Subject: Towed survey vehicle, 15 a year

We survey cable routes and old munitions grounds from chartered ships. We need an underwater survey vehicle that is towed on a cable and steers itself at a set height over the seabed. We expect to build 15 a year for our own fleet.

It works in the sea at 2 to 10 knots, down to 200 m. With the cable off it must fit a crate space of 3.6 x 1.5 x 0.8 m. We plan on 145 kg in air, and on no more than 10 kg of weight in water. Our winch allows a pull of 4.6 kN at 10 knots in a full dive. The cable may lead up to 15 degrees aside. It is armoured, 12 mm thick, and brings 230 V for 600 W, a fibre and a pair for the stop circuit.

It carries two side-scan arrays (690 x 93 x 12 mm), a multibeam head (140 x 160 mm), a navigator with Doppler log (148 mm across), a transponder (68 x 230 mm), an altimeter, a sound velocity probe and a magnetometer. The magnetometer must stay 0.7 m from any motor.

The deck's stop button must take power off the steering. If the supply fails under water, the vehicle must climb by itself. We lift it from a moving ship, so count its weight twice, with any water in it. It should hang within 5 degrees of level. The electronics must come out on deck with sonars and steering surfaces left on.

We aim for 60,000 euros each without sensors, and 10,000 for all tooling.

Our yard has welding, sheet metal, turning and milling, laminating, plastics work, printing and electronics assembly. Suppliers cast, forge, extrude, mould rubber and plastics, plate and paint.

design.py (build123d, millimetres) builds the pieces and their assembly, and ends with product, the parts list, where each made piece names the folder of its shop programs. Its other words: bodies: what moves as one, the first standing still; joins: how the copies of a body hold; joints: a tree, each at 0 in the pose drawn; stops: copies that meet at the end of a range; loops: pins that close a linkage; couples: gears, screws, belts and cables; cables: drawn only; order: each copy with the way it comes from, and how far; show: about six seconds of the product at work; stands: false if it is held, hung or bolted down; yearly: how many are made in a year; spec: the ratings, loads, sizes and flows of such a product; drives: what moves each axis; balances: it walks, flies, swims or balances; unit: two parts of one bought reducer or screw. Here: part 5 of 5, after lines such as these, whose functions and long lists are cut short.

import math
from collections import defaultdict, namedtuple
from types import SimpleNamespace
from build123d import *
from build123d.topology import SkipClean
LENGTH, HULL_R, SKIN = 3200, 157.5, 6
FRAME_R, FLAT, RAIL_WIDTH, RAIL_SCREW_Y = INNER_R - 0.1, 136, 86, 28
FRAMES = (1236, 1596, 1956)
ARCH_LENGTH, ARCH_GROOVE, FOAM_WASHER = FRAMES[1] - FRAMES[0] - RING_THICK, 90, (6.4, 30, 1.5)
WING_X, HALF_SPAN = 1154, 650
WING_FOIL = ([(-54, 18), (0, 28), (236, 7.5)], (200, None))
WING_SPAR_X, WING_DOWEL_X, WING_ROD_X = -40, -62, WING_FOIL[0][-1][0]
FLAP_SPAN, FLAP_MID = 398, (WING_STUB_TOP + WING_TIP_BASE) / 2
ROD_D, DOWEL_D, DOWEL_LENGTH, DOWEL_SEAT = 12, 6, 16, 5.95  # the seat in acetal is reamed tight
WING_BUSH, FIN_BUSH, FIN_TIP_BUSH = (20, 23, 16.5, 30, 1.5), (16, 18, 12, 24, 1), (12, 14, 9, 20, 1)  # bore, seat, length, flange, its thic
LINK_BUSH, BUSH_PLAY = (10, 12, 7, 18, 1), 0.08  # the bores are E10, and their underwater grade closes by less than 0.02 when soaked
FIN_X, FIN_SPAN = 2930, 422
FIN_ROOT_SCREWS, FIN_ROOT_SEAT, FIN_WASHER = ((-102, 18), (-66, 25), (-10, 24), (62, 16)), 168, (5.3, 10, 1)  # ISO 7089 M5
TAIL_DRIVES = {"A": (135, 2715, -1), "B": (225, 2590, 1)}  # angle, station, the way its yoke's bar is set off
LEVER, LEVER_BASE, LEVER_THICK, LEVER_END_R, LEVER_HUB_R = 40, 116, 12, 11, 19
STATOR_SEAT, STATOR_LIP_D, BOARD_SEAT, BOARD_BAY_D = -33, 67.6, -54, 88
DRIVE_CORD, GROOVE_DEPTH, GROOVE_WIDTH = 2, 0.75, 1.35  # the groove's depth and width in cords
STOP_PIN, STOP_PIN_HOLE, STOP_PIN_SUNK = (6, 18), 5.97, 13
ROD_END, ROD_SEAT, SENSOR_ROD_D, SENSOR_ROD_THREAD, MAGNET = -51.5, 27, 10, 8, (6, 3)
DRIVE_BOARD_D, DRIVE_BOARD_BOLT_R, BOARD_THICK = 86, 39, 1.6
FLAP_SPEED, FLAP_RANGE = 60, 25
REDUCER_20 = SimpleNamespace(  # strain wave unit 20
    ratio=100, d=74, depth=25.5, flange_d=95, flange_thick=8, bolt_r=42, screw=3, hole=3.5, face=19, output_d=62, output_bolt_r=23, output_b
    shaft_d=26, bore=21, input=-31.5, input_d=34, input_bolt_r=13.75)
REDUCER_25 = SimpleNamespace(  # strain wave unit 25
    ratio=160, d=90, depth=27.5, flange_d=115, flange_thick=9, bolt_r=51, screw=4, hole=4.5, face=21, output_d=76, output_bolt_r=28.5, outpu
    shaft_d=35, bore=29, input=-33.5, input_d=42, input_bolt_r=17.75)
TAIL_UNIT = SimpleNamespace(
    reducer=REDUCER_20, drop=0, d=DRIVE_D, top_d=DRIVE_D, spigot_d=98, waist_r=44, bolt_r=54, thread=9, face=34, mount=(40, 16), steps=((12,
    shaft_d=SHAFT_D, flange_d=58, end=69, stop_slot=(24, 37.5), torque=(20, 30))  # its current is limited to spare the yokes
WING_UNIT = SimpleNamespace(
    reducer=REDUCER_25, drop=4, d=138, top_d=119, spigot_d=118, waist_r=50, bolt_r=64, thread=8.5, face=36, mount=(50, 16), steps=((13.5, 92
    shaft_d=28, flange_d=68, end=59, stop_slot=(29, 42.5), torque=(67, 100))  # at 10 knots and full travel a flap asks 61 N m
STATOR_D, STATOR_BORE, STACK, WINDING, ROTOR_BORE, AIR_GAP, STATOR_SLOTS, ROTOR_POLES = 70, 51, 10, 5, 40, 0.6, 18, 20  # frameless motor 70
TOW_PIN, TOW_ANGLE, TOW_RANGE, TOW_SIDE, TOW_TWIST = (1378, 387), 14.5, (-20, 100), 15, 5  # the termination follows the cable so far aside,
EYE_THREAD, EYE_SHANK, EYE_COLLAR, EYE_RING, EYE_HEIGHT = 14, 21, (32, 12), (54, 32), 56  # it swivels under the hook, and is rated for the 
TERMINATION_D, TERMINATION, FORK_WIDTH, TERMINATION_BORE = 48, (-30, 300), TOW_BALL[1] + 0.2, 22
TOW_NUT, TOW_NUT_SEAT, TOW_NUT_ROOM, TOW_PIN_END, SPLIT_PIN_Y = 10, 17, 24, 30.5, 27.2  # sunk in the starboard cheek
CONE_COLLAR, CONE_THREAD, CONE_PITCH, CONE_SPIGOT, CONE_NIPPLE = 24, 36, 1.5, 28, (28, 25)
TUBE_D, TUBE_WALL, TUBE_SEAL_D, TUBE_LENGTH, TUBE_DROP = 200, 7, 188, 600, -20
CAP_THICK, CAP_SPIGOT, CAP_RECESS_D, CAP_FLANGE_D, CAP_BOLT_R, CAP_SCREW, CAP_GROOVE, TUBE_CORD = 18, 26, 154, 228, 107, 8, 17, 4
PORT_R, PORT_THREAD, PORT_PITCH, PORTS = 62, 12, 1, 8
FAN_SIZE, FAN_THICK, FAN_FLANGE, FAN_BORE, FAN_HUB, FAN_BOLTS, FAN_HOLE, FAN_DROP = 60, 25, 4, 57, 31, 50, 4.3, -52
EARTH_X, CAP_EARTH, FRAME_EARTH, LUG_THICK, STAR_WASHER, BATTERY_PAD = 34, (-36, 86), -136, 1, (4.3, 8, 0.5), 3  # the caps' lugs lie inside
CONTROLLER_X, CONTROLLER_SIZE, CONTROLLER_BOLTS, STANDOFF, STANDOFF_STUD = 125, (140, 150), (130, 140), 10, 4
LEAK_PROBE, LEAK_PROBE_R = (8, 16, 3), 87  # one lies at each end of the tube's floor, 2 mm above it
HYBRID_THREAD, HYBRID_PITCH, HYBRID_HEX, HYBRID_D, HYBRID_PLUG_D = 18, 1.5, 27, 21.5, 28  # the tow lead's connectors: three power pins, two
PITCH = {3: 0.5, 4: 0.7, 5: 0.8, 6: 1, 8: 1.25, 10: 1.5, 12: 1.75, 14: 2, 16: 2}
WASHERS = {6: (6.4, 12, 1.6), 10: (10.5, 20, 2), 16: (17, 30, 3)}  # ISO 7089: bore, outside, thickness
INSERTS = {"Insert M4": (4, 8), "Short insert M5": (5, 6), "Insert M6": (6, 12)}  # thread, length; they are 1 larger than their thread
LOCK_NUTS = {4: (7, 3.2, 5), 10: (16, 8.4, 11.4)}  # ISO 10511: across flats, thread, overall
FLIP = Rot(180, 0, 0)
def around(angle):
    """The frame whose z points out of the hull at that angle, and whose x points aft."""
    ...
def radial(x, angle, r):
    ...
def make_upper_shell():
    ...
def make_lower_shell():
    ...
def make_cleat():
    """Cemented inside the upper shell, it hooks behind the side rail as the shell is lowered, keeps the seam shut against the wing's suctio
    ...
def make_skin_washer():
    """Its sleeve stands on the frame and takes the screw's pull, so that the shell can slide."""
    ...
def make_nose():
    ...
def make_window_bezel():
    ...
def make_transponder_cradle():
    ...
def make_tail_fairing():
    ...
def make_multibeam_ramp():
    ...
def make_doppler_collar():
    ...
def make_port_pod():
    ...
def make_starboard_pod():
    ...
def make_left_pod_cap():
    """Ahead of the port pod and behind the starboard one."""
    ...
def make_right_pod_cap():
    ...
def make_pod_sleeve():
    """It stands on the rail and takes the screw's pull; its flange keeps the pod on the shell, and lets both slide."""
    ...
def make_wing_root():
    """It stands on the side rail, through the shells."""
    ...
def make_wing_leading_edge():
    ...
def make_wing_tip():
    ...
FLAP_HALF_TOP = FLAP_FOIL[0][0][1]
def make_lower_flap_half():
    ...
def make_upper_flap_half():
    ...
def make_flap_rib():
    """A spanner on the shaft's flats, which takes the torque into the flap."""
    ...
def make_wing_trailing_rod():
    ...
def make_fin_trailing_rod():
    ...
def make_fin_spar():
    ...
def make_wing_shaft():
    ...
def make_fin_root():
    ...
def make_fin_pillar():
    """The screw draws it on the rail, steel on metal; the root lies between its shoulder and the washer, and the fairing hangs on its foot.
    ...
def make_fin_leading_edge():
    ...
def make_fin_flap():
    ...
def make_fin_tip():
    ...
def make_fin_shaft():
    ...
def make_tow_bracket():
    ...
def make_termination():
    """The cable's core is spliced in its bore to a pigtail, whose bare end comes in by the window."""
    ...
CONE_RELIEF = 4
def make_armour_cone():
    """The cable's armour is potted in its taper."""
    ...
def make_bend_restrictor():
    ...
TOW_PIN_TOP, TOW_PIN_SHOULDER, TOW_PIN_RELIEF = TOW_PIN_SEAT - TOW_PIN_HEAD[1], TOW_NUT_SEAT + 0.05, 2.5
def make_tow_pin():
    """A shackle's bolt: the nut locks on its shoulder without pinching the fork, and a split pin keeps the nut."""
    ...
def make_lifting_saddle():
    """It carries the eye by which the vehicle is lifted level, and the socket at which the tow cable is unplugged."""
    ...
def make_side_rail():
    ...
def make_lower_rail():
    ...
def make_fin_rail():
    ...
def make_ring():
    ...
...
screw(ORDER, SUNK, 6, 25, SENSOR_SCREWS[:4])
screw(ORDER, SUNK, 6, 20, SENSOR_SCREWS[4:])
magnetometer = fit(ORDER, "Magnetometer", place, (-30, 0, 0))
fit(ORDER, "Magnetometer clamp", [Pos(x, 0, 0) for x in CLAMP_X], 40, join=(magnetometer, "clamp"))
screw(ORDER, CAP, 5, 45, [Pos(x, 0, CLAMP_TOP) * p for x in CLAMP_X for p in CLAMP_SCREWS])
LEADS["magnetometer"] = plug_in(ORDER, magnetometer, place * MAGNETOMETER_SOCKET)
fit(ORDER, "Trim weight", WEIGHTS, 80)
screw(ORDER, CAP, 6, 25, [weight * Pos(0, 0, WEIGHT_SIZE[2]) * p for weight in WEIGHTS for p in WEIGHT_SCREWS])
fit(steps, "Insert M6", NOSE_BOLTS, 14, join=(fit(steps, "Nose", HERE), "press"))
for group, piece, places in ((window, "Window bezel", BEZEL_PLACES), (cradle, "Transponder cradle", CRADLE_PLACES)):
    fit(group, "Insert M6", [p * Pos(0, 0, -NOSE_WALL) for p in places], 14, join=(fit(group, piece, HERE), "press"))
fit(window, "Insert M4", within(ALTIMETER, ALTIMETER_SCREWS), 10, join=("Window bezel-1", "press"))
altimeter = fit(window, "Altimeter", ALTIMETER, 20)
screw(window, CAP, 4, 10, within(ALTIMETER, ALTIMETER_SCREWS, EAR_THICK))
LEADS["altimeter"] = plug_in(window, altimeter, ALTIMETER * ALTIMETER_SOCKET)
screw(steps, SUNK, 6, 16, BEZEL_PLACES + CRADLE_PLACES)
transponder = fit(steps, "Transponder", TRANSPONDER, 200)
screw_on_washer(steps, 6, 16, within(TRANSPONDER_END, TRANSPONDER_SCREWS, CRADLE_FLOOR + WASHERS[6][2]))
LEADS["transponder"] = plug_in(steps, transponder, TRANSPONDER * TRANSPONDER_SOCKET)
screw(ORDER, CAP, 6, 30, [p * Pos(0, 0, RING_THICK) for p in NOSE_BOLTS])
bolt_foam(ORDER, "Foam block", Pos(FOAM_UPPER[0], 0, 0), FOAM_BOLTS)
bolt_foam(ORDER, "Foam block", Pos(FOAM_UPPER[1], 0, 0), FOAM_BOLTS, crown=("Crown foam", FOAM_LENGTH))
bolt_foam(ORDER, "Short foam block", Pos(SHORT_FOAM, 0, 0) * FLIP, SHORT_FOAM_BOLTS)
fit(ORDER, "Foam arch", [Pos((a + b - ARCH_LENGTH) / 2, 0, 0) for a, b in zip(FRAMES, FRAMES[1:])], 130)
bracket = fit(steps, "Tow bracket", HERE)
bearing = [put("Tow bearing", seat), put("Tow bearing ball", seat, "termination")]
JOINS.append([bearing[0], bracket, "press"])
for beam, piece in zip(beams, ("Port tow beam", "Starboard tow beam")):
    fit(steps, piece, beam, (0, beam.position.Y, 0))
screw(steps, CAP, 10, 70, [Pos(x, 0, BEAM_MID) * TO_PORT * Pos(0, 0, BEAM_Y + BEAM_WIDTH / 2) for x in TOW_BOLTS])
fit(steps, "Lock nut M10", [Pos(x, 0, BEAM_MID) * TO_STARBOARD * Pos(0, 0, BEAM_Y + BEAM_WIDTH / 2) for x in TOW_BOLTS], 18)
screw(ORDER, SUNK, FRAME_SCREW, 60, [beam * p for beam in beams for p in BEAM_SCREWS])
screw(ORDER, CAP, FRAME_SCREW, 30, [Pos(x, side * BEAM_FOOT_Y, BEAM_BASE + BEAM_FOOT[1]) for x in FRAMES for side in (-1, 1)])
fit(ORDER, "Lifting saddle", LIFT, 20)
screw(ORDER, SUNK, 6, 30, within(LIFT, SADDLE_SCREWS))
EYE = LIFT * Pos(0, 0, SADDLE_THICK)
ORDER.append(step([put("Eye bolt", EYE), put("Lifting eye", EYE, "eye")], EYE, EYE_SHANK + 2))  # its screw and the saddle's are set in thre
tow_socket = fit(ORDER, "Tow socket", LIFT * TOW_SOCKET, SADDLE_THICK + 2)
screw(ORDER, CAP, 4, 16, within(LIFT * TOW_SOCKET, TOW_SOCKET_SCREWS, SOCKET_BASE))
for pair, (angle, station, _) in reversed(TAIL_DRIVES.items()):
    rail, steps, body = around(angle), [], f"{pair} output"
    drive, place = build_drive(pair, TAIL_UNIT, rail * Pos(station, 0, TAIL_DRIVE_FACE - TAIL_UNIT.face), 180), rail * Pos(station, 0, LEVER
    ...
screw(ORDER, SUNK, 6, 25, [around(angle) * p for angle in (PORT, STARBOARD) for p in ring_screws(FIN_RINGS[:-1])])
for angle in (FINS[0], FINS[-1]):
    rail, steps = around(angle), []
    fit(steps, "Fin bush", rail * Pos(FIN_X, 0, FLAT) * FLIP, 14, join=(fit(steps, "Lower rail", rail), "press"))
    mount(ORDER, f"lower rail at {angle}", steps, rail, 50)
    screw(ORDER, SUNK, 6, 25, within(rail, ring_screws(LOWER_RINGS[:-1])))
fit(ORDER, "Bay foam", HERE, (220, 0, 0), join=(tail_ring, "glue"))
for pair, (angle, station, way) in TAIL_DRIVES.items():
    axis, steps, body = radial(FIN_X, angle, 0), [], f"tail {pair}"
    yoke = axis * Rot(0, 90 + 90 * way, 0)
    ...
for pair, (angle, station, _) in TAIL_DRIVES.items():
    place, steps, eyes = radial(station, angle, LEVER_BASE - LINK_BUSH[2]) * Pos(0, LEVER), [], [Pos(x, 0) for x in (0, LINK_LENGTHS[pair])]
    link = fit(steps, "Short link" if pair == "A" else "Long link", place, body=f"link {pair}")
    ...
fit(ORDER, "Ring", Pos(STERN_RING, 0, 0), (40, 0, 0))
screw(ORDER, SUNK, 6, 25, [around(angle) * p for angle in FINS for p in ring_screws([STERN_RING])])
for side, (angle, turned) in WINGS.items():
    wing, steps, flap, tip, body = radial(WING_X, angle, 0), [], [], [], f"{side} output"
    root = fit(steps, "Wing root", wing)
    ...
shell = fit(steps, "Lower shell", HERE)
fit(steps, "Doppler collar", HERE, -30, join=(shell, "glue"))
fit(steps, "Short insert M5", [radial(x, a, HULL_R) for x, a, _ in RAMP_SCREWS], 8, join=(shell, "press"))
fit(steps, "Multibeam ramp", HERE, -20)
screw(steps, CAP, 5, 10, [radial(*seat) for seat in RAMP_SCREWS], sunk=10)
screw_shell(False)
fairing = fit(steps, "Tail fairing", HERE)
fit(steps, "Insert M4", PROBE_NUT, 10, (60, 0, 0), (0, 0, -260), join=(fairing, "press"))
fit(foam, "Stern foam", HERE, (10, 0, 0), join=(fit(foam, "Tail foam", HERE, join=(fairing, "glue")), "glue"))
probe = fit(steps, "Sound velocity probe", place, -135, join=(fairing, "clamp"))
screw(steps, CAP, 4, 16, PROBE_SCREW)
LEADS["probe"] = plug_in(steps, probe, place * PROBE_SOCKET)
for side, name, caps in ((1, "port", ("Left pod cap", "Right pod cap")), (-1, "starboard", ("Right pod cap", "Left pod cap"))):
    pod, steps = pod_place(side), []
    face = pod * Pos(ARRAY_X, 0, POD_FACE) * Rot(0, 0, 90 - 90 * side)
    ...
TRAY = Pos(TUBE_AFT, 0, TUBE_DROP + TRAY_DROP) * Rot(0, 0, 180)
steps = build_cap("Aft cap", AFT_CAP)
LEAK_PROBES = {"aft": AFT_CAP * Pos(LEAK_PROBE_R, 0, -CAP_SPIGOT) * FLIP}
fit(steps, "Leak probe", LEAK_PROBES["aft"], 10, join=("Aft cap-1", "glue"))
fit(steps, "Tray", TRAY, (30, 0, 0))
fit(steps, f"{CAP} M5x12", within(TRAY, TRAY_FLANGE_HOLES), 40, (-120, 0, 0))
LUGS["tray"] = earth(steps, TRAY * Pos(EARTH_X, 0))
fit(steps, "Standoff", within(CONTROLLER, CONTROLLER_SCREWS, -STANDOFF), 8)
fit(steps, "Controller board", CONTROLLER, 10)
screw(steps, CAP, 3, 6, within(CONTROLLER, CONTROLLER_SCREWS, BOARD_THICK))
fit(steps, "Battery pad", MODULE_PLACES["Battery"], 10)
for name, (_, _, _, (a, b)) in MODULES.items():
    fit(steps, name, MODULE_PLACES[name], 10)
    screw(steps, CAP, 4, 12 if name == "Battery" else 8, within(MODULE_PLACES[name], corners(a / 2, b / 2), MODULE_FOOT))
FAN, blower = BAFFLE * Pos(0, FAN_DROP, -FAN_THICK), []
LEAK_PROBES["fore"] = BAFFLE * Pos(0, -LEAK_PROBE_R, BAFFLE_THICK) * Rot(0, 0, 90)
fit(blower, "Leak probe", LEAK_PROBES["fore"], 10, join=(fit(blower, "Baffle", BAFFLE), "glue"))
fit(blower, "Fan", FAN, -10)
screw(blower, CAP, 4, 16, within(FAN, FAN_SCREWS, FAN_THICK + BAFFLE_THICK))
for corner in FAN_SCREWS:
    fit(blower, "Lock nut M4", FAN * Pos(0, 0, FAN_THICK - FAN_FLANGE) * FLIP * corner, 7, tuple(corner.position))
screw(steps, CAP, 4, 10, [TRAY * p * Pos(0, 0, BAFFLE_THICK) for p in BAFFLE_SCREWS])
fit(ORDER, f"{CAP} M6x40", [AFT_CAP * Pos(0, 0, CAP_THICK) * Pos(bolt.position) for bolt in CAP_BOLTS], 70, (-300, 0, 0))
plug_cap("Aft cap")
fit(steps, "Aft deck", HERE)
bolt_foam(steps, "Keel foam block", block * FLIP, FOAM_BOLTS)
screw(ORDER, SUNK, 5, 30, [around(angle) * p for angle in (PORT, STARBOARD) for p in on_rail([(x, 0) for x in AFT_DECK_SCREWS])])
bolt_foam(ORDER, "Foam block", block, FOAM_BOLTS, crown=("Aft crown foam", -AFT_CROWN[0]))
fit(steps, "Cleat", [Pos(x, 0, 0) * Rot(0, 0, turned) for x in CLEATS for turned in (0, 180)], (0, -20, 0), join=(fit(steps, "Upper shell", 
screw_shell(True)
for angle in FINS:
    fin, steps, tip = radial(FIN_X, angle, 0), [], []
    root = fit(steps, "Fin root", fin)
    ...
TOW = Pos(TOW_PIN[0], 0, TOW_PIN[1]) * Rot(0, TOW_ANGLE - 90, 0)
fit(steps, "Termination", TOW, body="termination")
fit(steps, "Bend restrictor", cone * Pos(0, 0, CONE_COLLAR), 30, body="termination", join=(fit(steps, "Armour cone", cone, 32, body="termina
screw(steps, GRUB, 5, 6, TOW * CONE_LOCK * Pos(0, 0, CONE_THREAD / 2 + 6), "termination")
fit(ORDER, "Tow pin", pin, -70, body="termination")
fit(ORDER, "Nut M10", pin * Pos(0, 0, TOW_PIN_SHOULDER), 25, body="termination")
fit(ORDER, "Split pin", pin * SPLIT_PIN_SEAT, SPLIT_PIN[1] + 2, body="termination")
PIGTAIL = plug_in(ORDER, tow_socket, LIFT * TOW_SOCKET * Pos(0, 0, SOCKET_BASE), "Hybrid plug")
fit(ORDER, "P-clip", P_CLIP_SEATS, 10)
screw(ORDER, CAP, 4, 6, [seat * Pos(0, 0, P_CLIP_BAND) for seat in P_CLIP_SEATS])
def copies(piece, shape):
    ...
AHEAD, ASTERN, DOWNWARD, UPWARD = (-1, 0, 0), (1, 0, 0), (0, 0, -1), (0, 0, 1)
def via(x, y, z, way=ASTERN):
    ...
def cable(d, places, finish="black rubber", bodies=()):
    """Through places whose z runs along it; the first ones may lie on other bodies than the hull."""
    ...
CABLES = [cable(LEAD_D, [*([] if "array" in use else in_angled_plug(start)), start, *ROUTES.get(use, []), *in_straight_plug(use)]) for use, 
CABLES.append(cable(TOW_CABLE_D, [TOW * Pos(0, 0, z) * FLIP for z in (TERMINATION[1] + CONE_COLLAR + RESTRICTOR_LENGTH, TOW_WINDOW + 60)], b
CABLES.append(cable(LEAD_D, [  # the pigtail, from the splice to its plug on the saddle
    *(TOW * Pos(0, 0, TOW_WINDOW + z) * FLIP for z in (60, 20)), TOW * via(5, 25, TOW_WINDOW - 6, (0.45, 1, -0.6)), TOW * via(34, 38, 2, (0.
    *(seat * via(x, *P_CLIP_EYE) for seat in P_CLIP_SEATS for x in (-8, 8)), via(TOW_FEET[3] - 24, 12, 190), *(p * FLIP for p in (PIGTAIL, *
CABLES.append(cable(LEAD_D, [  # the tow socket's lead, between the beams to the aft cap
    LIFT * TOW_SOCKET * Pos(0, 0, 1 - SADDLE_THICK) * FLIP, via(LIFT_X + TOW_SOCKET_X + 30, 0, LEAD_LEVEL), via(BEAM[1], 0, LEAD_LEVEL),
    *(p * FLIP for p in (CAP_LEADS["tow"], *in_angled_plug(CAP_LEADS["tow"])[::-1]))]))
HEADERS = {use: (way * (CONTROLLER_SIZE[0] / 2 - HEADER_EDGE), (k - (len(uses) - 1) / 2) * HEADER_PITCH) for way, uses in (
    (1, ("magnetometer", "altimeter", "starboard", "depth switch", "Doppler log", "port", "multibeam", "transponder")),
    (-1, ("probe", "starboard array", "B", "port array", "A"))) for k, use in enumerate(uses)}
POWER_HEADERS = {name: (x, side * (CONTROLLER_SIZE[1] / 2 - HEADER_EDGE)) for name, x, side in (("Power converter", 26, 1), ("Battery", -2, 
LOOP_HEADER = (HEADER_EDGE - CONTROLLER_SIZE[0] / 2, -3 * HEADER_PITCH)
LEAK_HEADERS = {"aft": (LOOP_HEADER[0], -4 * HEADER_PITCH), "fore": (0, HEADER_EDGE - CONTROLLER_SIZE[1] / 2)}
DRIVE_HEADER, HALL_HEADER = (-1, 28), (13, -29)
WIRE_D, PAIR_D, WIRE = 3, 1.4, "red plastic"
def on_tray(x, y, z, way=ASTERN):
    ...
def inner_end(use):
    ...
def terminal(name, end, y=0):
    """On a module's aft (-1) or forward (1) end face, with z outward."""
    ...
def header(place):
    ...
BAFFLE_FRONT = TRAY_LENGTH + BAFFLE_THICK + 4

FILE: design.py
for use, (x, y) in HEADERS.items():
    start = (TRAY.inverse() * inner_end(use)).position
    lane = (math.copysign(56 + abs(start.Y) / 6, start.Y), 34 + start.Z / 4)
    route = [on_tray(BAFFLE_FRONT, *lane, AHEAD), on_tray(CONTROLLER_X + x + 50, *lane, AHEAD)] if x > 0 else [on_tray(TRAY_SHOULDER + 6, start.Y * 0.9, max(start.Z, 26))]
    wire = [inner_end(use), *route, header((x, y))]
    CABLES.append(cable(WIRE_D, wire, WIRE))
    if use == "depth switch":  # its second lead runs beside the first
        CABLES.append(cable(WIRE_D, [Pos(0, WIRE_D + 0.2, 0) * p for p in wire], "black plastic"))
for name, route in (("Power converter", [terminal("Power converter", -1, -30), on_tray(30, 52, -10, (0, 0.3, 1)), on_tray(50, 60, 40), on_tray(130, 62, 50)]),
                    ("Battery", [terminal("Battery", -1, 30), on_tray(260, 48, 50, AHEAD), on_tray(150, 54, 54, AHEAD)]),
                    ("Sensor converter", [terminal("Sensor converter", -1, -20), on_tray(294, 42, -20, (0, 1, 0)), on_tray(266, 64, -20, AHEAD), on_tray(46, 64, -20, AHEAD),
                                          on_tray(30, 62, 0, UPWARD), on_tray(56, 58, 46)]),
                    ("Fibre switch", [terminal("Fibre switch", -1, -30), on_tray(182, -52, 46, AHEAD)])):
    CABLES.append(cable(WIRE_D, [*route, header(POWER_HEADERS[name])], WIRE))
CABLES += [
    cable(WIRE_D, [terminal("Battery", -1, 25), on_tray(260, 43, 50, AHEAD), on_tray(150, 49, 58, AHEAD), Pos(4, 0, 0) * header(POWER_HEADERS["Battery"])], "black plastic"),
    cable(WIRE_D, [terminal("Power converter", 1, 44), on_tray(440, -50, -22), on_tray(472, -50, 4, UPWARD), on_tray(473, -40, 36, (0, 0.8, 0.6)), terminal("Battery", 1, -20) * FLIP], WIRE),
    cable(WIRE_D, [terminal("Sensor converter", 1, -20), on_tray(452, 44, -26), FAN * via(FAN_SIZE / 2, 0, FAN_THICK / 2, AHEAD)], WIRE),
    cable(WIRE_D, [inner_end("tow"), on_tray(32, -50, 24, (0, -0.3, -1)), on_tray(30, -52, -10, (0, 0.3, -1)), terminal("Power converter", -1, 30) * FLIP], WIRE),
]
for route in ([inner_end("tow"), on_tray(44, -30, 62, (1, -0.4, -0.8)), header(LOOP_HEADER)],
              [LEAK_PROBES["aft"] * Pos(0, 0, LEAK_PROBE[2]), on_tray(36, -34, -58, (0, -1, 0.8)), on_tray(32, -66, 4, UPWARD), on_tray(50, -63, 32), header(LEAK_HEADERS["aft"])],
              [LEAK_PROBES["fore"] * Pos(0, 0, LEAK_PROBE[2]), on_tray(BAFFLE_FRONT + 8, -44, -54, (0, -1, 0.8)), on_tray(BAFFLE_FRONT + 10, -70, 8, UPWARD),
               on_tray(BAFFLE_FRONT - 4, -70, 26, AHEAD), on_tray(CONTROLLER_X + 30, -70, 34, AHEAD), header(LEAK_HEADERS["fore"])]):
    CABLES += [cable(PAIR_D, [Pos(0, side * 1.1, 0) * p for p in route], finish) for side, finish in ((1, WIRE), (-1, "black plastic"))]
for route in ([inner_end("tow"), on_tray(22, -34, 58, (0, -0.3, -1)), LUGS["Aft cap"] * FLIP],
              [LUGS["Aft cap"], on_tray(EARTH_X - 6, -34, 26, DOWNWARD), LUGS["tray"] * FLIP],
              [LUGS["tray"], on_tray(EARTH_X + 10, -40, 30, UPWARD), on_tray(CONTROLLER_X, -52, 60), on_tray(BAFFLE_FRONT - 60, -54, 48), on_tray(BAFFLE_FRONT, -54, 48), LUGS["Front cap"] * FLIP],
              [LUGS["outside"], FRONT_CAP * via(TUBE_R + 4, -20, CAP_THICK + 14, (0.6, 0.8, 0)), LUGS["tube"] * FLIP],
              [LUGS["tube"], via(FRAMES[0] + 50, -26, FRAME_EARTH + 6, AHEAD), LUGS["frame"] * FLIP]):
    CABLES.append(cable(WIRE_D, route, "green plastic"))
for use, y in (("multibeam", 22), ("Doppler log", 32)):
    route = [on_tray(BAFFLE_FRONT, y + 30, y + 2, AHEAD), on_tray(230, y + 28, 38, AHEAD), on_tray(202, y + 12, 30, (0, -0.7, -0.7))]
    CABLES.append(cable(WIRE_D, [inner_end(use), *route, terminal("Fibre switch", -1, y) * FLIP], "blue plastic"))
for use, y in (("tow", -8), ("port array", 8), ("starboard array", -20)):
    start = (TRAY.inverse() * inner_end(use)).position
    CABLES.append(cable(WIRE_D, [inner_end(use), on_tray(TRAY_SHOULDER + 14, start.Y * 0.9, max(start.Z, 34)), on_tray(CONTROLLER_X, y, 60), terminal("Fibre switch", -1, y) * FLIP], "blue plastic"))
HALL_RING = BOARD_SEAT - STATOR_SEAT + STACK + WINDING + 1.2
for drive in DRIVES.values():
    back = drive.at * motor_end(drive.unit)
    board, across = back * Pos(0, 0, BOARD_SEAT) * FLIP, Vector(HALL_HEADER) - Vector(HALL_WAY)
    CABLES.append(cable(WIRE_D, [back * DRIVE_SOCKET * Pos(0, 0, -SOCKET_STEM) * FLIP, board * via(*DRIVE_HEADER, BOARD_THICK, DOWNWARD)], WIRE))
    CABLES.append(cable(1, [*(board * via(*HALL_WAY, z, UPWARD) for z in (HALL_RING, 8)), board * via(*(Vector(HALL_WAY) + across / 2 + Vector(0, 0, 17)), across),
                            *(board * via(*HALL_HEADER, z, DOWNWARD) for z in (9, BOARD_THICK))], "blue plastic"))


# ---------------------------------------------------------------- the product
def made(material, finish, *names):
    return {name: {"folder": name.lower().replace(" ", "_").replace("-", "_"), "material": material, "finish": finish} for name in names}


def bought(name, material, finish, grams, **more):
    return {"bought": name, "material": material, "finish": finish, "grams": grams, **more}


def thread(d, place, length, male=False, pitch=None):
    return {"male": male, "d": d, "pitch": pitch or PITCH[d], "from": [round(v, 3) for v in place.position], "to": [round(v, 3) for v in (place * Pos(0, 0, -length)).position]}


def threads(holes):
    return [thread(holes.d, place, holes.depth) for place in holes.places]


def bush(bore, seat, length, flange, _):
    return bought(f"underwater flanged plain bush {bore} x {seat} x {length}, flange {flange}, PET, takes up 0.5 % of water", "filled pet with solid lubricant", "dark grey plastic", round(seat * length / 180, 1))


def hinge(name, moves, place, limits=None, on="hull", **more):
    return {"name": name, "type": "hinge", "on": on, "moves": moves, "at": point(place), "axis": heading(place), **({"range": limits} if limits else {}), **more}


ALUMINIUM, STAINLESS, ACETAL = "aluminium 6061-T6", "stainless steel 316", "acetal (POM)"
YELLOW, BLACK, GREY, BARE = "#efef1e", "#141414 plastic", "#55575a plastic", "stainless steel"
REDUCER = "strain wave reducer, hollow unit 20, 100 to 1, 40 N m, bore 21"
WING_REDUCER = "strain wave reducer, hollow unit 25, 160 to 1, 67 N m, bore 29"
MOTOR = "frameless torque motor 70 x 10, bore 40, 0.75 N m, Hall sensors"
SIDE_SCAN = "side-scan sonar array, 750 kHz, 24 V 20 W, potted, with moulded lead"
HYBRID = "subsea hybrid connector for 5 cores of 600 V 10 A and 1 single-mode fibre"
SPHERICAL = "spherical plain bearing ISO 12240-1 K 14, 14 x 29 x 19, tilts 16 degrees, stainless 316 with PTFE liner"
SWIVEL_EYE = "swivel lifting eye M14 x 21, 1000 kg in any direction, stainless"
STANDARDS = {CAP: "ISO4762", SUNK: "ISO10642", GRUB: "ISO4026"}
PORT_MALE = [thread(PORT_THREAD, HERE, SOCKET_STEM, True, PORT_PITCH)]
PIECES = {
    **made("ASA", f"{YELLOW} plastic", "Upper shell", "Lower shell"),
    **made("ASA", GREY, "Cleat", "Baffle", "Battery pad"),
    **made("PA12", f"{YELLOW} paint", "Nose", "Tail fairing"),
    **made("PA12", BLACK, "Transponder cradle", "Multibeam ramp", "Doppler collar", "Left pod cap", "Right pod cap", "Fin leading edge", "Fin flap", "Magnetometer clamp"),
    **made("PA12", GREY, "Window bezel"),
    **made("HDPE", BLACK, "Port pod", "Starboard pod"),
    **made(ACETAL, BLACK, "Wing tip", "Upper flap half", "Lower flap half"),
    **made(ACETAL, GREY, "Fin root", "Fin tip"),
    **made("TPU", "#202020 plastic", "Bend restrictor"),
    # The foam is rigid closed-cell PVC, not a soft one
    **made("foam", "#e8dfc0 plastic", "Foam block", "Keel foam block", "Short foam block", "Crown foam", "Aft crown foam", "Foam arch", "Bay foam", "Tail foam", "Stern foam"),
    **made(ALUMINIUM, "#141414 paint", "Wing leading edge"),
    **made(ALUMINIUM, "black anodised", "Wing root"),
    **made(ALUMINIUM, "dark grey anodised", "Drive housing", "Drive cover", "Wing drive housing", "Wing drive cover", "Drive cap", "Electronics tube", "Front cap", "Aft cap"),
    **made(ALUMINIUM, "anodised aluminium", "Side rail", "Lower rail", "Fin rail", "Ring", "Frame", "Carry-through", "Sensor deck", "Aft deck", "Port tow beam", "Starboard tow beam", "Wing trailing rod", "Fin trailing rod",
           "Fin spar", "Rotor hub", "Wing rotor hub", "Sensor rod", "Drive post", "Short link", "Long link"),
    **made("aluminium 5052-H32", "aluminium", "Tray"),
    # What turns in plastic bushes is cut off from the anodes, and has no aluminium against its shafts and pins
    **made("titanium grade 2", "titanium", "Wing shaft", "Fin shaft", "Flap rib", "Yoke arm", "Yoke bar"),
    **made(STAINLESS, "chrome", "Output shaft", "Wing output shaft"),
    **made(STAINLESS, BARE, "Crank", "Link pin", "Termination", "Armour cone", "Tow pin", "Lifting saddle", "Skin washer", "Fin pillar", "Pod sleeve"),
    **made("stainless steel 17-4PH", BARE, "Tow bracket"),
    **made("FR4", "green", "Drive board", "Controller board"),

    **{name: {"bought": f"{STANDARDS[name.rsplit(' ', 1)[0]]} {name.split()[-1]}", "material": STAINLESS, "finish": BARE} for name in PLACES if name.rsplit(" ", 1)[0] in STANDARDS},
    **{name: {"bought": size, "material": STAINLESS, "finish": BARE} for name, size in (
        *((f"Lock nut M{d}", f"ISO10511 M{d}") for d in LOCK_NUTS), *((f"Washer M{d}", f"ISO7089 M{d}") for d in (5, *WASHERS)), ("Nut M10", "ISO4032 M10"), ("Dowel", "ISO2338 6x16"), ("Link clip", "DIN6799 8"))},
    **{name: {"bought": size, "material": "rubber NBR"} for name, size in (
        ("Cover O-ring", "ORING 95x2"), ("Wing cover O-ring", "ORING 115x2"), ("Cap O-ring", "ORING 85x2"), ("Tube O-ring", "ORING 180x4"))},
    **{name: {"bought": f"INSERT M{d}x{length}"} for name, (d, length) in INSERTS.items()},
    "Sensor magnet": bought("diametrically magnetised disc magnet 6 x 3, N35H, for angle sensors", "neodymium", "nickel", 0.6),
    "Split pin": bought("opened split pin ISO1234 2.5 x 16, in 10 mm pin, stainless", STAINLESS, BARE, 0.7, set=True),  # its legs are bent apart after fitting
    "Eye bolt": bought(SWIVEL_EYE, STAINLESS, BARE, 71, threads=[thread(EYE_THREAD, HERE, EYE_SHANK, True)]),
    "Lifting eye": bought(SWIVEL_EYE, STAINLESS, BARE, 118),
    "Tow bearing": bought(SPHERICAL, STAINLESS, BARE, 20),
    "Tow bearing ball": bought(SPHERICAL, STAINLESS, "chrome", 38),
    "Serrated washer": bought("serrated lock washer DIN6798 A 4.3, stainless", STAINLESS, BARE, 0.1),
    "Key": bought("parallel key DIN6885 A 6 x 6 x 20", STAINLESS, BARE, 5.3),
    "Stop pin": bought("hardened dowel pin ISO8734 6 x 18", "bearing steel", "bright steel", 4),
    "P-clip": bought("cushioned P-clip for 8 mm cable, M4, stainless", STAINLESS, BARE, 4),
    "Earth lug": bought("crimp ring terminal M4, tinned", "copper", "tin", 1),
    "Foam washer": bought("penny washer M6, 30 x 1.5, stainless", STAINLESS, BARE, 8),
    "Standoff": bought("brass board spacer M3 x 10 with stud", "brass", "brass", 2, threads=[thread(3, HERE, STANDOFF_STUD, True), thread(3, Pos(0, 0, STANDOFF), 7)]),
    "Wing bush": bush(*WING_BUSH), "Fin bush": bush(*FIN_BUSH), "Fin tip bush": bush(*FIN_TIP_BUSH), "Link bush": bush(*LINK_BUSH),
    **{name: bought(f"PTFE swivel seal on an NBR O-ring, ISO 7425-2, shaft {unit.shaft_d}, 300 bar", "rubber NBR", "black rubber", 2) for name, unit in (("Shaft seal", TAIL_UNIT), ("Wing shaft seal", WING_UNIT))},
    "Reducer housing": bought(REDUCER, "alloy steel", "grey steel", 938),
    "Reducer output": bought(REDUCER, "bearing steel", "bright steel", 276, threads=threads(output_threads(REDUCER_20))),
    "Reducer input": bought(REDUCER, "alloy steel", "bright steel", 120, threads=threads(input_threads(REDUCER_20))),
    "Wing reducer housing": bought(WING_REDUCER, "alloy steel", "grey steel", 1428),
    "Wing reducer output": bought(WING_REDUCER, "bearing steel", "bright steel", 420, threads=threads(output_threads(REDUCER_25))),
    "Wing reducer input": bought(WING_REDUCER, "alloy steel", "bright steel", 200, threads=threads(input_threads(REDUCER_25))),
    "Stator stack": bought(MOTOR, "laminated silicon steel", "steel", 89.2),
    "Stator windings": bought(MOTOR, "copper, potted", "copper", 102.9),
    "Motor rotor": bought(MOTOR, "steel ring with neodymium magnets", "nickel", 71.6),
    "Motor leads": bought(MOTOR, "copper wire in ptfe, glass-epoxy board", "green", 2.88),
    "Tow socket": bought(f"flanged socket on a moulded lead, {HYBRID}", STAINLESS, BARE, 150),
    "Hybrid socket": bought(f"bulkhead socket M18x1.5 with face O-ring, {HYBRID}", STAINLESS, BARE, 110, threads=[thread(HYBRID_THREAD, HERE, SOCKET_STEM, True, HYBRID_PITCH)]),
    "Hybrid plug": bought(f"plug, keyed, moulded at right angles, {HYBRID}", "rubber CR", "black rubber", 60),
    "Depth switch": bought("pressure switch M12x1 with face O-ring, closes at 0.2 bar, proof 40 bar, 30 V 1 A", STAINLESS, BARE, 45, threads=PORT_MALE),
    "Bulkhead socket": bought("wet-mate bulkhead socket M12x1 with face O-ring, 300 V 10 A", STAINLESS, BARE, 40, threads=PORT_MALE),
    "Blanking plug": bought("bulkhead blanking plug M12x1 with face O-ring", STAINLESS, BARE, 30, threads=PORT_MALE),
    "Relief valve": bought("pressure relief valve M12x1 with face O-ring, opens outward at 0.7 bar", STAINLESS, BARE, 45, threads=PORT_MALE),
    "Straight plug": bought("wet-mate plug, keyed, moulded, 300 V 10 A", "rubber CR", "black rubber", 25),
    "Angled plug": bought("wet-mate plug, keyed, moulded at right angles, 300 V 10 A", "rubber CR", "black rubber", 30),
    "Transponder": bought("acoustic positioning transponder with guard, 24 V 5 W, 500 m", "anodised aluminium", "#4a4d4a paint", 1000, threads=threads(TRANSPONDER_THREADS)),
    "Altimeter": bought("acoustic altimeter 500 kHz, 24 V 2 W, 1000 m", "acetal", GREY, 200),
    "Magnetometer": bought("three-axis fluxgate magnetometer, 24 V 1 W, 1000 m", "acetal", BLACK, 150),
    "Multibeam head": bought("multibeam echosounder head 400 kHz, 24 V 40 W, 300 m", "anodised aluminium", "#b4b4b4 paint", 4000, threads=threads(MULTIBEAM_THREADS)),
    "Doppler log": bought("inertial navigator with Doppler log and pressure sensor, 24 V 15 W, 300 m", "acetal", "#2c2c2c plastic", 3800, threads=threads(DVL_THREADS)),
    "Side-scan array": bought(SIDE_SCAN, "polyurethane", "#d8d6d6 plastic", 1100, threads=threads(ARRAY_THREADS)),
    "Array boot": bought(SIDE_SCAN, "polyurethane", BLACK, 35),
    "Sound velocity probe": bought("sound velocity probe, 24 V 1 W, 500 m", "titanium", "#c8c8b4 paint", 350),
    "Power converter": bought("AC-DC converter 230 V to 48 V 600 W, with input fuse, thermal cut-out, ORing FET and charger output", "aluminium", "aluminium", 1300),
    "Sensor converter": bought("DC-DC converter 18-75 V to 24 V 150 W, current limited, potted", "aluminium", "black paint", 280),
    "Fibre switch": bought("fibre multiplexer 1 Gb/s with Ethernet switch, 4 RS-232 ports and time pulse, 24 V 5 W", "aluminium", "blue paint", 200),
    "Battery": bought("lithium-ion battery pack 36 V 3 Ah with fuse, protection, thermistor and 48 V charger", "plastic", "blue plastic", 900),
    "Fan": bought("ball-bearing DC fan 60 x 25, 24 V 2 W, 38 m3/h", "pbt, glass-filled", "black plastic", 64),
    "Leak probe": bought("self-adhesive leak probe 16 x 8, two electrodes under a sponge, 3.3 V", "plastic", "white plastic", 0.5),
    "Anode": bought("zinc disc anode 50 mm, bolt-on", "zinc", "zinc", 150),
    "Trim weight": bought("lead trim weight 100 x 40 x 14, coated", "lead", "dark grey paint", 620),
}
PIECES["Output shaft"]["threads"], PIECES["Wing output shaft"]["threads"] = threads(rod_hole(TAIL_UNIT)), threads(rod_hole(WING_UNIT))
PIECES["Tow pin"]["threads"] = [thread(TOW_NUT, Pos(0, 0, TOW_PIN_END), TOW_PIN_END - TOW_PIN_SHOULDER - TOW_PIN_RELIEF, True)]
PIECES["Sensor rod"]["threads"] = [thread(SENSOR_ROD_THREAD, Pos(0, 0, ROD_SEAT + ROD_THREAD_LENGTH), ROD_THREAD_LENGTH - ROD_RELIEF, True)]
PIECES["Termination"]["threads"] = [thread(CONE_THREAD, Pos(0, 0, TERMINATION[1]), CONE_SPIGOT, pitch=CONE_PITCH)]
PIECES["Armour cone"]["threads"] = [thread(CONE_THREAD, Pos(0, 0, -CONE_RELIEF), CONE_SPIGOT - CONE_RELIEF, True, CONE_PITCH)]

FLAP_LIMITS = [-FLAP_RANGE, FLAP_RANGE]  # the controller's; the stop pins lie beyond
AXES = {"port": "port flap", "starboard": "starboard flap", "A": "tail crank A", "B": "tail crank B"}
JOINTS = [hinge(AXES[name], f"{name} output", drive.at, FLAP_LIMITS) for name, drive in DRIVES.items()]
JOINTS += [hinge(f"{name} rotor", f"{name} rotor", drive.at) for name, drive in DRIVES.items()]
for pair, (angle, station, _) in TAIL_DRIVES.items():
    JOINTS += [hinge(f"link {pair}", f"link {pair}", radial(station, angle, LEVER_BASE) * Pos(0, LEVER), on=f"{pair} output"), hinge(f"tail {pair}", f"tail {pair}", radial(FIN_X, angle, FLAT))]
TOW_LIMITS = {"lean": sorted(TOW_ANGLE - angle for angle in TOW_RANGE), "tilt": [-TOW_SIDE, TOW_SIDE], "turn": [-TOW_TWIST, TOW_TWIST]}  # down, aside, about the cable
JOINTS += [  # the cable's pull lifts the termination and lines it up; slack, it lies on its lower stop
    {**hinge("tow", "termination", TOW, TOW_LIMITS, holds_by="load"), "type": "ball"},
    hinge("lifting eye", "eye", EYE, slack=True),
]
# Newtons at 10 knots in a full dive. The flap's lift acts so far behind its hinge, and that of the rest of the wing so far out.
TOW_PULL, FLAP_LIFT, FLAP_CENTRE, WING_LIFT, WING_CENTRE = 4600, 1000, 61, 1150, 360
HOIST_PULL = 5500  # the hull full of water, 275 kg, twice over for a lift from a moving ship

if __name__ == "__main__":
    assembly = Compound(children=[
        *copies("Upper shell", make_upper_shell()),  # Upper shell
        *copies("Lower shell", make_lower_shell()),  # Lower shell
        *copies("Cleat", make_cleat()),  # Cleat
        *copies("Baffle", make_baffle()),  # Baffle
        *copies("Battery pad", make_battery_pad()),  # Battery pad
        *copies("Nose", make_nose()),  # Nose
        *copies("Tail fairing", make_tail_fairing()),  # Tail fairing
        *copies("Transponder cradle", make_transponder_cradle()),  # Transponder cradle
        *copies("Multibeam ramp", make_multibeam_ramp()),  # Multibeam ramp
        *copies("Doppler collar", make_doppler_collar()),  # Doppler collar
        *copies("Left pod cap", make_left_pod_cap()),  # Left pod cap
        *copies("Right pod cap", make_right_pod_cap()),  # Right pod cap
        *copies("Fin leading edge", make_fin_leading_edge()),  # Fin leading edge
        *copies("Fin flap", make_fin_flap()),  # Fin flap
        *copies("Magnetometer clamp", make_magnetometer_clamp()),  # Magnetometer clamp
        *copies("Window bezel", make_window_bezel()),  # Window bezel
        *copies("Port pod", make_port_pod()),  # Port pod
        *copies("Starboard pod", make_starboard_pod()),  # Starboard pod
        *copies("Wing tip", make_wing_tip()),  # Wing tip
        *copies("Upper flap half", make_upper_flap_half()),  # Upper flap half
        *copies("Lower flap half", make_lower_flap_half()),  # Lower flap half
        *copies("Fin root", make_fin_root()),  # Fin root
        *copies("Fin tip", make_fin_tip()),  # Fin tip
        *copies("Bend restrictor", make_bend_restrictor()),  # Bend restrictor
        *copies("Foam block", make_foam_block()),  # Foam block
        *copies("Keel foam block", make_keel_foam_block()),  # Keel foam block
        *copies("Short foam block", make_short_foam_block()),  # Short foam block
        *copies("Crown foam", make_crown_foam()),  # Crown foam
        *copies("Aft crown foam", make_aft_crown_foam()),  # Aft crown foam
        *copies("Foam arch", make_foam_arch()),  # Foam arch
        *copies("Bay foam", make_bay_foam()),  # Bay foam
        *copies("Tail foam", make_tail_foam()),  # Tail foam
        *copies("Stern foam", make_stern_foam()),  # Stern foam
        *copies("Wing leading edge", make_wing_leading_edge()),  # Wing leading edge
        *copies("Wing root", make_wing_root()),  # Wing root
        *copies("Drive housing", make_drive_housing()),  # Drive housing
        *copies("Drive cover", make_drive_cover()),  # Drive cover
        *copies("Wing drive housing", make_wing_drive_housing()),  # Wing drive housing
        *copies("Wing drive cover", make_wing_drive_cover()),  # Wing drive cover
        *copies("Drive cap", make_drive_cap()),  # Drive cap
        *copies("Electronics tube", make_electronics_tube()),  # Electronics tube
        *copies("Front cap", make_front_cap()),  # Front cap
        *copies("Aft cap", make_aft_cap()),  # Aft cap
        *copies("Side rail", make_side_rail()),  # Side rail
        *copies("Lower rail", make_lower_rail()),  # Lower rail
        *copies("Fin rail", make_fin_rail()),  # Fin rail
        *copies("Ring", make_ring()),  # Ring
        *copies("Frame", make_frame()),  # Frame
        *copies("Carry-through", make_carry_through()),  # Carry-through
        *copies("Sensor deck", make_sensor_deck()),  # Sensor deck
        *copies("Aft deck", make_aft_deck()),  # Aft deck
        *copies("Port tow beam", make_port_tow_beam()),  # Port tow beam
        *copies("Starboard tow beam", make_starboard_tow_beam()),  # Starboard tow beam
        *copies("Wing trailing rod", make_wing_trailing_rod()),  # Wing trailing rod
        *copies("Fin trailing rod", make_fin_trailing_rod()),  # Fin trailing rod
        *copies("Fin spar", make_fin_spar()),  # Fin spar
        *copies("Flap rib", make_flap_rib()),  # Flap rib
        *copies("Rotor hub", make_rotor_hub()),  # Rotor hub
        *copies("Wing rotor hub", make_wing_rotor_hub()),  # Wing rotor hub
        *copies("Sensor rod", make_sensor_rod()),  # Sensor rod
        *copies("Drive post", make_drive_post()),  # Drive post
        *copies("Yoke arm", make_yoke_arm()),  # Yoke arm
        *copies("Yoke bar", make_yoke_bar()),  # Yoke bar
        *copies("Short link", make_short_link()),  # Short link
        *copies("Long link", make_long_link()),  # Long link
        *copies("Tray", make_tray()),  # Tray
        *copies("Wing shaft", make_wing_shaft()),  # Wing shaft
        *copies("Fin shaft", make_fin_shaft()),  # Fin shaft
        *copies("Output shaft", make_output_shaft()),  # Output shaft
        *copies("Wing output shaft", make_wing_output_shaft()),  # Wing output shaft
        *copies("Crank", make_crank()),  # Crank
        *copies("Link pin", make_link_pin()),  # Link pin
        *copies("Tow bracket", make_tow_bracket()),  # Tow bracket
        *copies("Termination", make_termination()),  # Termination
        *copies("Armour cone", make_armour_cone()),  # Armour cone
        *copies("Tow pin", make_tow_pin()),  # Tow pin
        *copies("Lifting saddle", make_lifting_saddle()),  # Lifting saddle
        *copies("Skin washer", make_skin_washer()),  # Skin washer
        *copies("Fin pillar", make_fin_pillar()),  # Fin pillar
        *copies("Pod sleeve", make_pod_sleeve()),  # Pod sleeve
        *copies("Drive board", make_drive_board()),  # Drive board
        *copies("Controller board", make_controller_board()),  # Controller board
        *copies("Lock nut M4", make_lock_nut(4)),  # Lock nut M4
        *copies("Lock nut M10", make_lock_nut(10)),  # Lock nut M10
        *copies("Nut M10", make_nut(TOW_NUT)),  # Nut M10
        *copies("Split pin", make_split_pin()),  # Split pin
        *copies("Eye bolt", make_eye_bolt()),  # Eye bolt
        *copies("Lifting eye", make_lifting_eye()),  # Lifting eye
        *copies("Tow bearing", make_tow_bearing()),  # Tow bearing
        *copies("Tow bearing ball", make_tow_bearing_ball()),  # Tow bearing ball
        *copies("Dowel", make_dowel(DOWEL_D, DOWEL_LENGTH)),  # Dowel
        *copies("Link clip", make_clip()),  # Link clip
        *copies("Washer M5", make_washer(*FIN_WASHER)),  # Washer M5
        *copies("Washer M6", make_washer(*WASHERS[6])),  # Washer M6
        *copies("Washer M10", make_washer(*WASHERS[10])),  # Washer M10
        *copies("Washer M16", make_washer(*WASHERS[16])),  # Washer M16
        *copies("Serrated washer", make_washer(*STAR_WASHER)),  # Serrated washer
        *copies("Cover O-ring", make_o_ring(TAIL_UNIT.spigot_d, DRIVE_CORD)),  # Cover O-ring
        *copies("Wing cover O-ring", make_o_ring(WING_UNIT.spigot_d, DRIVE_CORD)),  # Wing cover O-ring
        *copies("Cap O-ring", make_o_ring(BOARD_BAY_D, DRIVE_CORD)),  # Cap O-ring
        *copies("Tube O-ring", make_o_ring(TUBE_SEAL_D, TUBE_CORD)),  # Tube O-ring
        *copies("Insert M4", make_insert(*INSERTS["Insert M4"])),  # Insert M4
        *copies("Short insert M5", make_insert(*INSERTS["Short insert M5"])),  # Short insert M5
        *copies("Insert M6", make_insert(*INSERTS["Insert M6"])),  # Insert M6
        *copies("Sensor magnet", make_magnet()),  # Sensor magnet
        *copies("Key", make_key()),  # Key
        *copies("Stop pin", make_dowel(*STOP_PIN)),  # Stop pin
        *copies("P-clip", make_p_clip()),  # P-clip
        *copies("Earth lug", make_earth_lug()),  # Earth lug
        *copies("Foam washer", make_washer(*FOAM_WASHER)),  # Foam washer
        *copies("Standoff", make_standoff()),  # Standoff
        *copies("Wing bush", make_bush(*WING_BUSH)),  # Wing bush
        *copies("Fin bush", make_bush(*FIN_BUSH)),  # Fin bush
        *copies("Fin tip bush", make_bush(*FIN_TIP_BUSH)),  # Fin tip bush
        *copies("Link bush", make_bush(*LINK_BUSH)),  # Link bush
        *copies("Shaft seal", make_shaft_seal(TAIL_UNIT)),  # Shaft seal
        *copies("Wing shaft seal", make_shaft_seal(WING_UNIT)),  # Wing shaft seal
        *copies("Reducer housing", make_reducer_housing(REDUCER_20)),  # Reducer housing
        *copies("Reducer output", make_reducer_output(REDUCER_20)),  # Reducer output
        *copies("Reducer input", make_reducer_input(REDUCER_20)),  # Reducer input
        *copies("Wing reducer housing", make_reducer_housing(REDUCER_25)),  # Wing reducer housing
        *copies("Wing reducer output", make_reducer_output(REDUCER_25)),  # Wing reducer output
        *copies("Wing reducer input", make_reducer_input(REDUCER_25)),  # Wing reducer input
        *copies("Stator stack", make_stator_stack()),  # Stator stack
        *copies("Stator windings", make_stator_windings()),  # Stator windings
        *copies("Motor rotor", make_motor_rotor()),  # Motor rotor
        *copies("Motor leads", make_motor_leads()),  # Motor leads
        *copies("Bulkhead socket", make_bulkhead_socket()),  # Bulkhead socket
        *copies("Blanking plug", make_blanking_plug()),  # Blanking plug
        *copies("Relief valve", make_relief_valve()),  # Relief valve
        *copies("Depth switch", make_depth_switch()),  # Depth switch
        *copies("Tow socket", make_tow_socket()),  # Tow socket
        *copies("Hybrid socket", make_bulkhead_socket(HYBRID_THREAD, HYBRID_HEX, HYBRID_D)),  # Hybrid socket
        *copies("Hybrid plug", make_plug(True, HYBRID_PLUG_D, HYBRID_D)),  # Hybrid plug
        *copies("Straight plug", make_plug(angled=False)),  # Straight plug
        *copies("Angled plug", make_plug(angled=True)),  # Angled plug
        *copies("Transponder", make_transponder()),  # Transponder
        *copies("Altimeter", make_altimeter()),  # Altimeter
        *copies("Magnetometer", make_magnetometer()),  # Magnetometer
        *copies("Multibeam head", make_multibeam()),  # Multibeam head
        *copies("Doppler log", make_doppler_log()),  # Doppler log
        *copies("Side-scan array", make_array()),  # Side-scan array
        *copies("Array boot", make_array_boot()),  # Array boot
        *copies("Sound velocity probe", make_probe()),  # Sound velocity probe
        *copies("Power converter", make_module("Power converter")),  # Power converter
        *copies("Sensor converter", make_module("Sensor converter")),  # Sensor converter
        *copies("Fibre switch", make_module("Fibre switch")),  # Fibre switch
        *copies("Battery", make_module("Battery")),  # Battery
        *copies("Fan", make_fan()),  # Fan
        *copies("Leak probe", make_leak_probe()),  # Leak probe
        *copies("Anode", make_anode()),  # Anode
        *copies("Trim weight", make_trim_weight()),  # Trim weight
        *copies("Cap screw M3x6", make_cap_screw(3, 6)),  # Cap screw M3x6
        *copies("Cap screw M3x8", make_cap_screw(3, 8)),  # Cap screw M3x8
        *copies("Cap screw M3x16", make_cap_screw(3, 16)),  # Cap screw M3x16
        *copies("Cap screw M3x20", make_cap_screw(3, 20)),  # Cap screw M3x20
        *copies("Cap screw M4x6", make_cap_screw(4, 6)),  # Cap screw M4x6
        *copies("Cap screw M4x8", make_cap_screw(4, 8)),  # Cap screw M4x8
        *copies("Cap screw M4x10", make_cap_screw(4, 10)),  # Cap screw M4x10
        *copies("Cap screw M4x12", make_cap_screw(4, 12)),  # Cap screw M4x12
        *copies("Cap screw M4x16", make_cap_screw(4, 16)),  # Cap screw M4x16
        *copies("Cap screw M4x25", make_cap_screw(4, 25)),  # Cap screw M4x25
        *copies("Cap screw M4x35", make_cap_screw(4, 35)),  # Cap screw M4x35
        *copies("Cap screw M5x10", make_cap_screw(5, 10)),  # Cap screw M5x10
        *copies("Cap screw M5x12", make_cap_screw(5, 12)),  # Cap screw M5x12
        *copies("Cap screw M5x25", make_cap_screw(5, 25)),  # Cap screw M5x25
        *copies("Cap screw M5x30", make_cap_screw(5, 30)),  # Cap screw M5x30
        *copies("Cap screw M5x35", make_cap_screw(5, 35)),  # Cap screw M5x35
        *copies("Cap screw M5x45", make_cap_screw(5, 45)),  # Cap screw M5x45
        *copies("Cap screw M5x50", make_cap_screw(5, 50)),  # Cap screw M5x50
        *copies("Cap screw M6x16", make_cap_screw(6, 16)),  # Cap screw M6x16
        *copies("Cap screw M6x20", make_cap_screw(6, 20)),  # Cap screw M6x20
        *copies("Cap screw M6x25", make_cap_screw(6, 25)),  # Cap screw M6x25
        *copies("Cap screw M6x30", make_cap_screw(6, 30)),  # Cap screw M6x30
        *copies("Cap screw M6x40", make_cap_screw(6, 40)),  # Cap screw M6x40
        *copies("Cap screw M6x50", make_cap_screw(6, 50)),  # Cap screw M6x50
        *copies("Cap screw M8x30", make_cap_screw(8, 30)),  # Cap screw M8x30
        *copies("Cap screw M10x40", make_cap_screw(10, 40)),  # Cap screw M10x40
        *copies("Cap screw M10x70", make_cap_screw(10, 70)),  # Cap screw M10x70
        *copies("Cap screw M16x70", make_cap_screw(16, 70)),  # Cap screw M16x70
        *copies("Countersunk screw M4x12", make_sunk_screw(4, 12)),  # Countersunk screw M4x12
        *copies("Countersunk screw M4x16", make_sunk_screw(4, 16)),  # Countersunk screw M4x16
        *copies("Countersunk screw M5x16", make_sunk_screw(5, 16)),  # Countersunk screw M5x16
        *copies("Countersunk screw M5x30", make_sunk_screw(5, 30)),  # Countersunk screw M5x30
        *copies("Countersunk screw M6x16", make_sunk_screw(6, 16)),  # Countersunk screw M6x16
        *copies("Countersunk screw M6x20", make_sunk_screw(6, 20)),  # Countersunk screw M6x20
        *copies("Countersunk screw M6x25", make_sunk_screw(6, 25)),  # Countersunk screw M6x25
        *copies("Countersunk screw M6x30", make_sunk_screw(6, 30)),  # Countersunk screw M6x30
        *copies("Countersunk screw M6x60", make_sunk_screw(6, 60)),  # Countersunk screw M6x60
        *copies("Countersunk screw M8x30", make_sunk_screw(8, 30)),  # Countersunk screw M8x30
        *copies("Countersunk screw M8x60", make_sunk_screw(8, 60)),  # Countersunk screw M8x60
        *copies("Set screw M5x6", make_set_screw(5, 6)),  # Set screw M5x6
        *copies("Set screw M6x8", make_set_screw(6, 8)),  # Set screw M6x8
    ])

product = {
    "name": "Towed survey vehicle",
    "yearly": 15,
    "pieces": PIECES,
    "bodies": BODIES,
    "joins": JOINS,
    "joints": JOINTS,
    "stops": [{"joint": f"tow.{way}", "at": angle, "between": ["Termination-1", "Tow bracket-1"]} for way in ("lean", "tilt") for angle in TOW_LIMITS[way]],
    "loops": [{"between": [f"link {pair}", f"tail {pair}"], "at": point(radial(FIN_X, angle, LEVER_BASE) * Pos(0, LEVER)), "axis": heading(around(angle))} for pair, (angle, _, _) in TAIL_DRIVES.items()],
    "couples": [{"follows": f"{name} rotor", "drive": AXES[name], "ratio": -drive.unit.reducer.ratio, "between": [drive.input, drive.output], "unit": True} for name, drive in DRIVES.items()],
    "drives": [{"joint": AXES[name], "by": [drive.stator, drive.rotor], "rated": drive.unit.torque[0], "peak": drive.unit.torque[1], "speed": FLAP_SPEED, "brake": False}
               for name, drive in DRIVES.items()],
    "balances": True,
    "stands": False,
    "cables": CABLES,
    "order": ORDER,
    "show": [
        {"move": {"port flap": 20, "starboard flap": -20, "tail crank A": 15, "tail crank B": -15, "tow.lean": -45}, "seconds": 1.4},
        {"move": {"port flap": -20, "starboard flap": 20, "tail crank A": -15, "tail crank B": 15, "tow.lean": 15}, "seconds": 1.6},
        {"move": {"port flap": 15, "starboard flap": 15, "tail crank A": 22, "tail crank B": 22, "tow.lean": -5, "tow.tilt": 10}, "seconds": 1.2},
        {"move": {"port flap": -15, "starboard flap": -15, "tail crank A": -22, "tail crank B": -22, "tow.tilt": -10}, "seconds": 1.2},
        {"move": {"port flap": 0, "starboard flap": 0, "tail crank A": 0, "tail crank B": 0, "tow.lean": 0, "tow.tilt": 0}, "seconds": 1},
    ],
    "spec": {
        "size": [LENGTH, 2 * HALF_SPAN, None],
        "grams": 145000,
        "volts": 230,
        "watts": 600,
        "ip": 68,  # the housings and connectors, to 200 m; the hull round them floods
        "loads": [{"on": "Termination-1", "newtons": TOW_PULL, "way": heading(TOW), "at": point(TOW * Pos(0, 0, TERMINATION[1]))},
                  {"on": "Upper flap half-1", "newtons": FLAP_LIFT, "way": [0, 0, -1], "at": point(Pos(WING_X + FLAP_CENTRE, -FLAP_MID, FLAP_HALF_TOP))},
                  {"on": "Wing leading edge-1", "newtons": WING_LIFT, "way": [0, 0, -1], "at": point(Pos(WING_X + WING_SPAR_X, -WING_CENTRE, WING_FOIL[0][0][1]))},
                  {"on": "Lifting eye-1", "newtons": HOIST_PULL, "way": [0, 0, 1], "at": point(EYE * Pos(0, 0, EYE_HEIGHT - (EYE_RING[0] - EYE_RING[1]) / 2))}],
    },
}
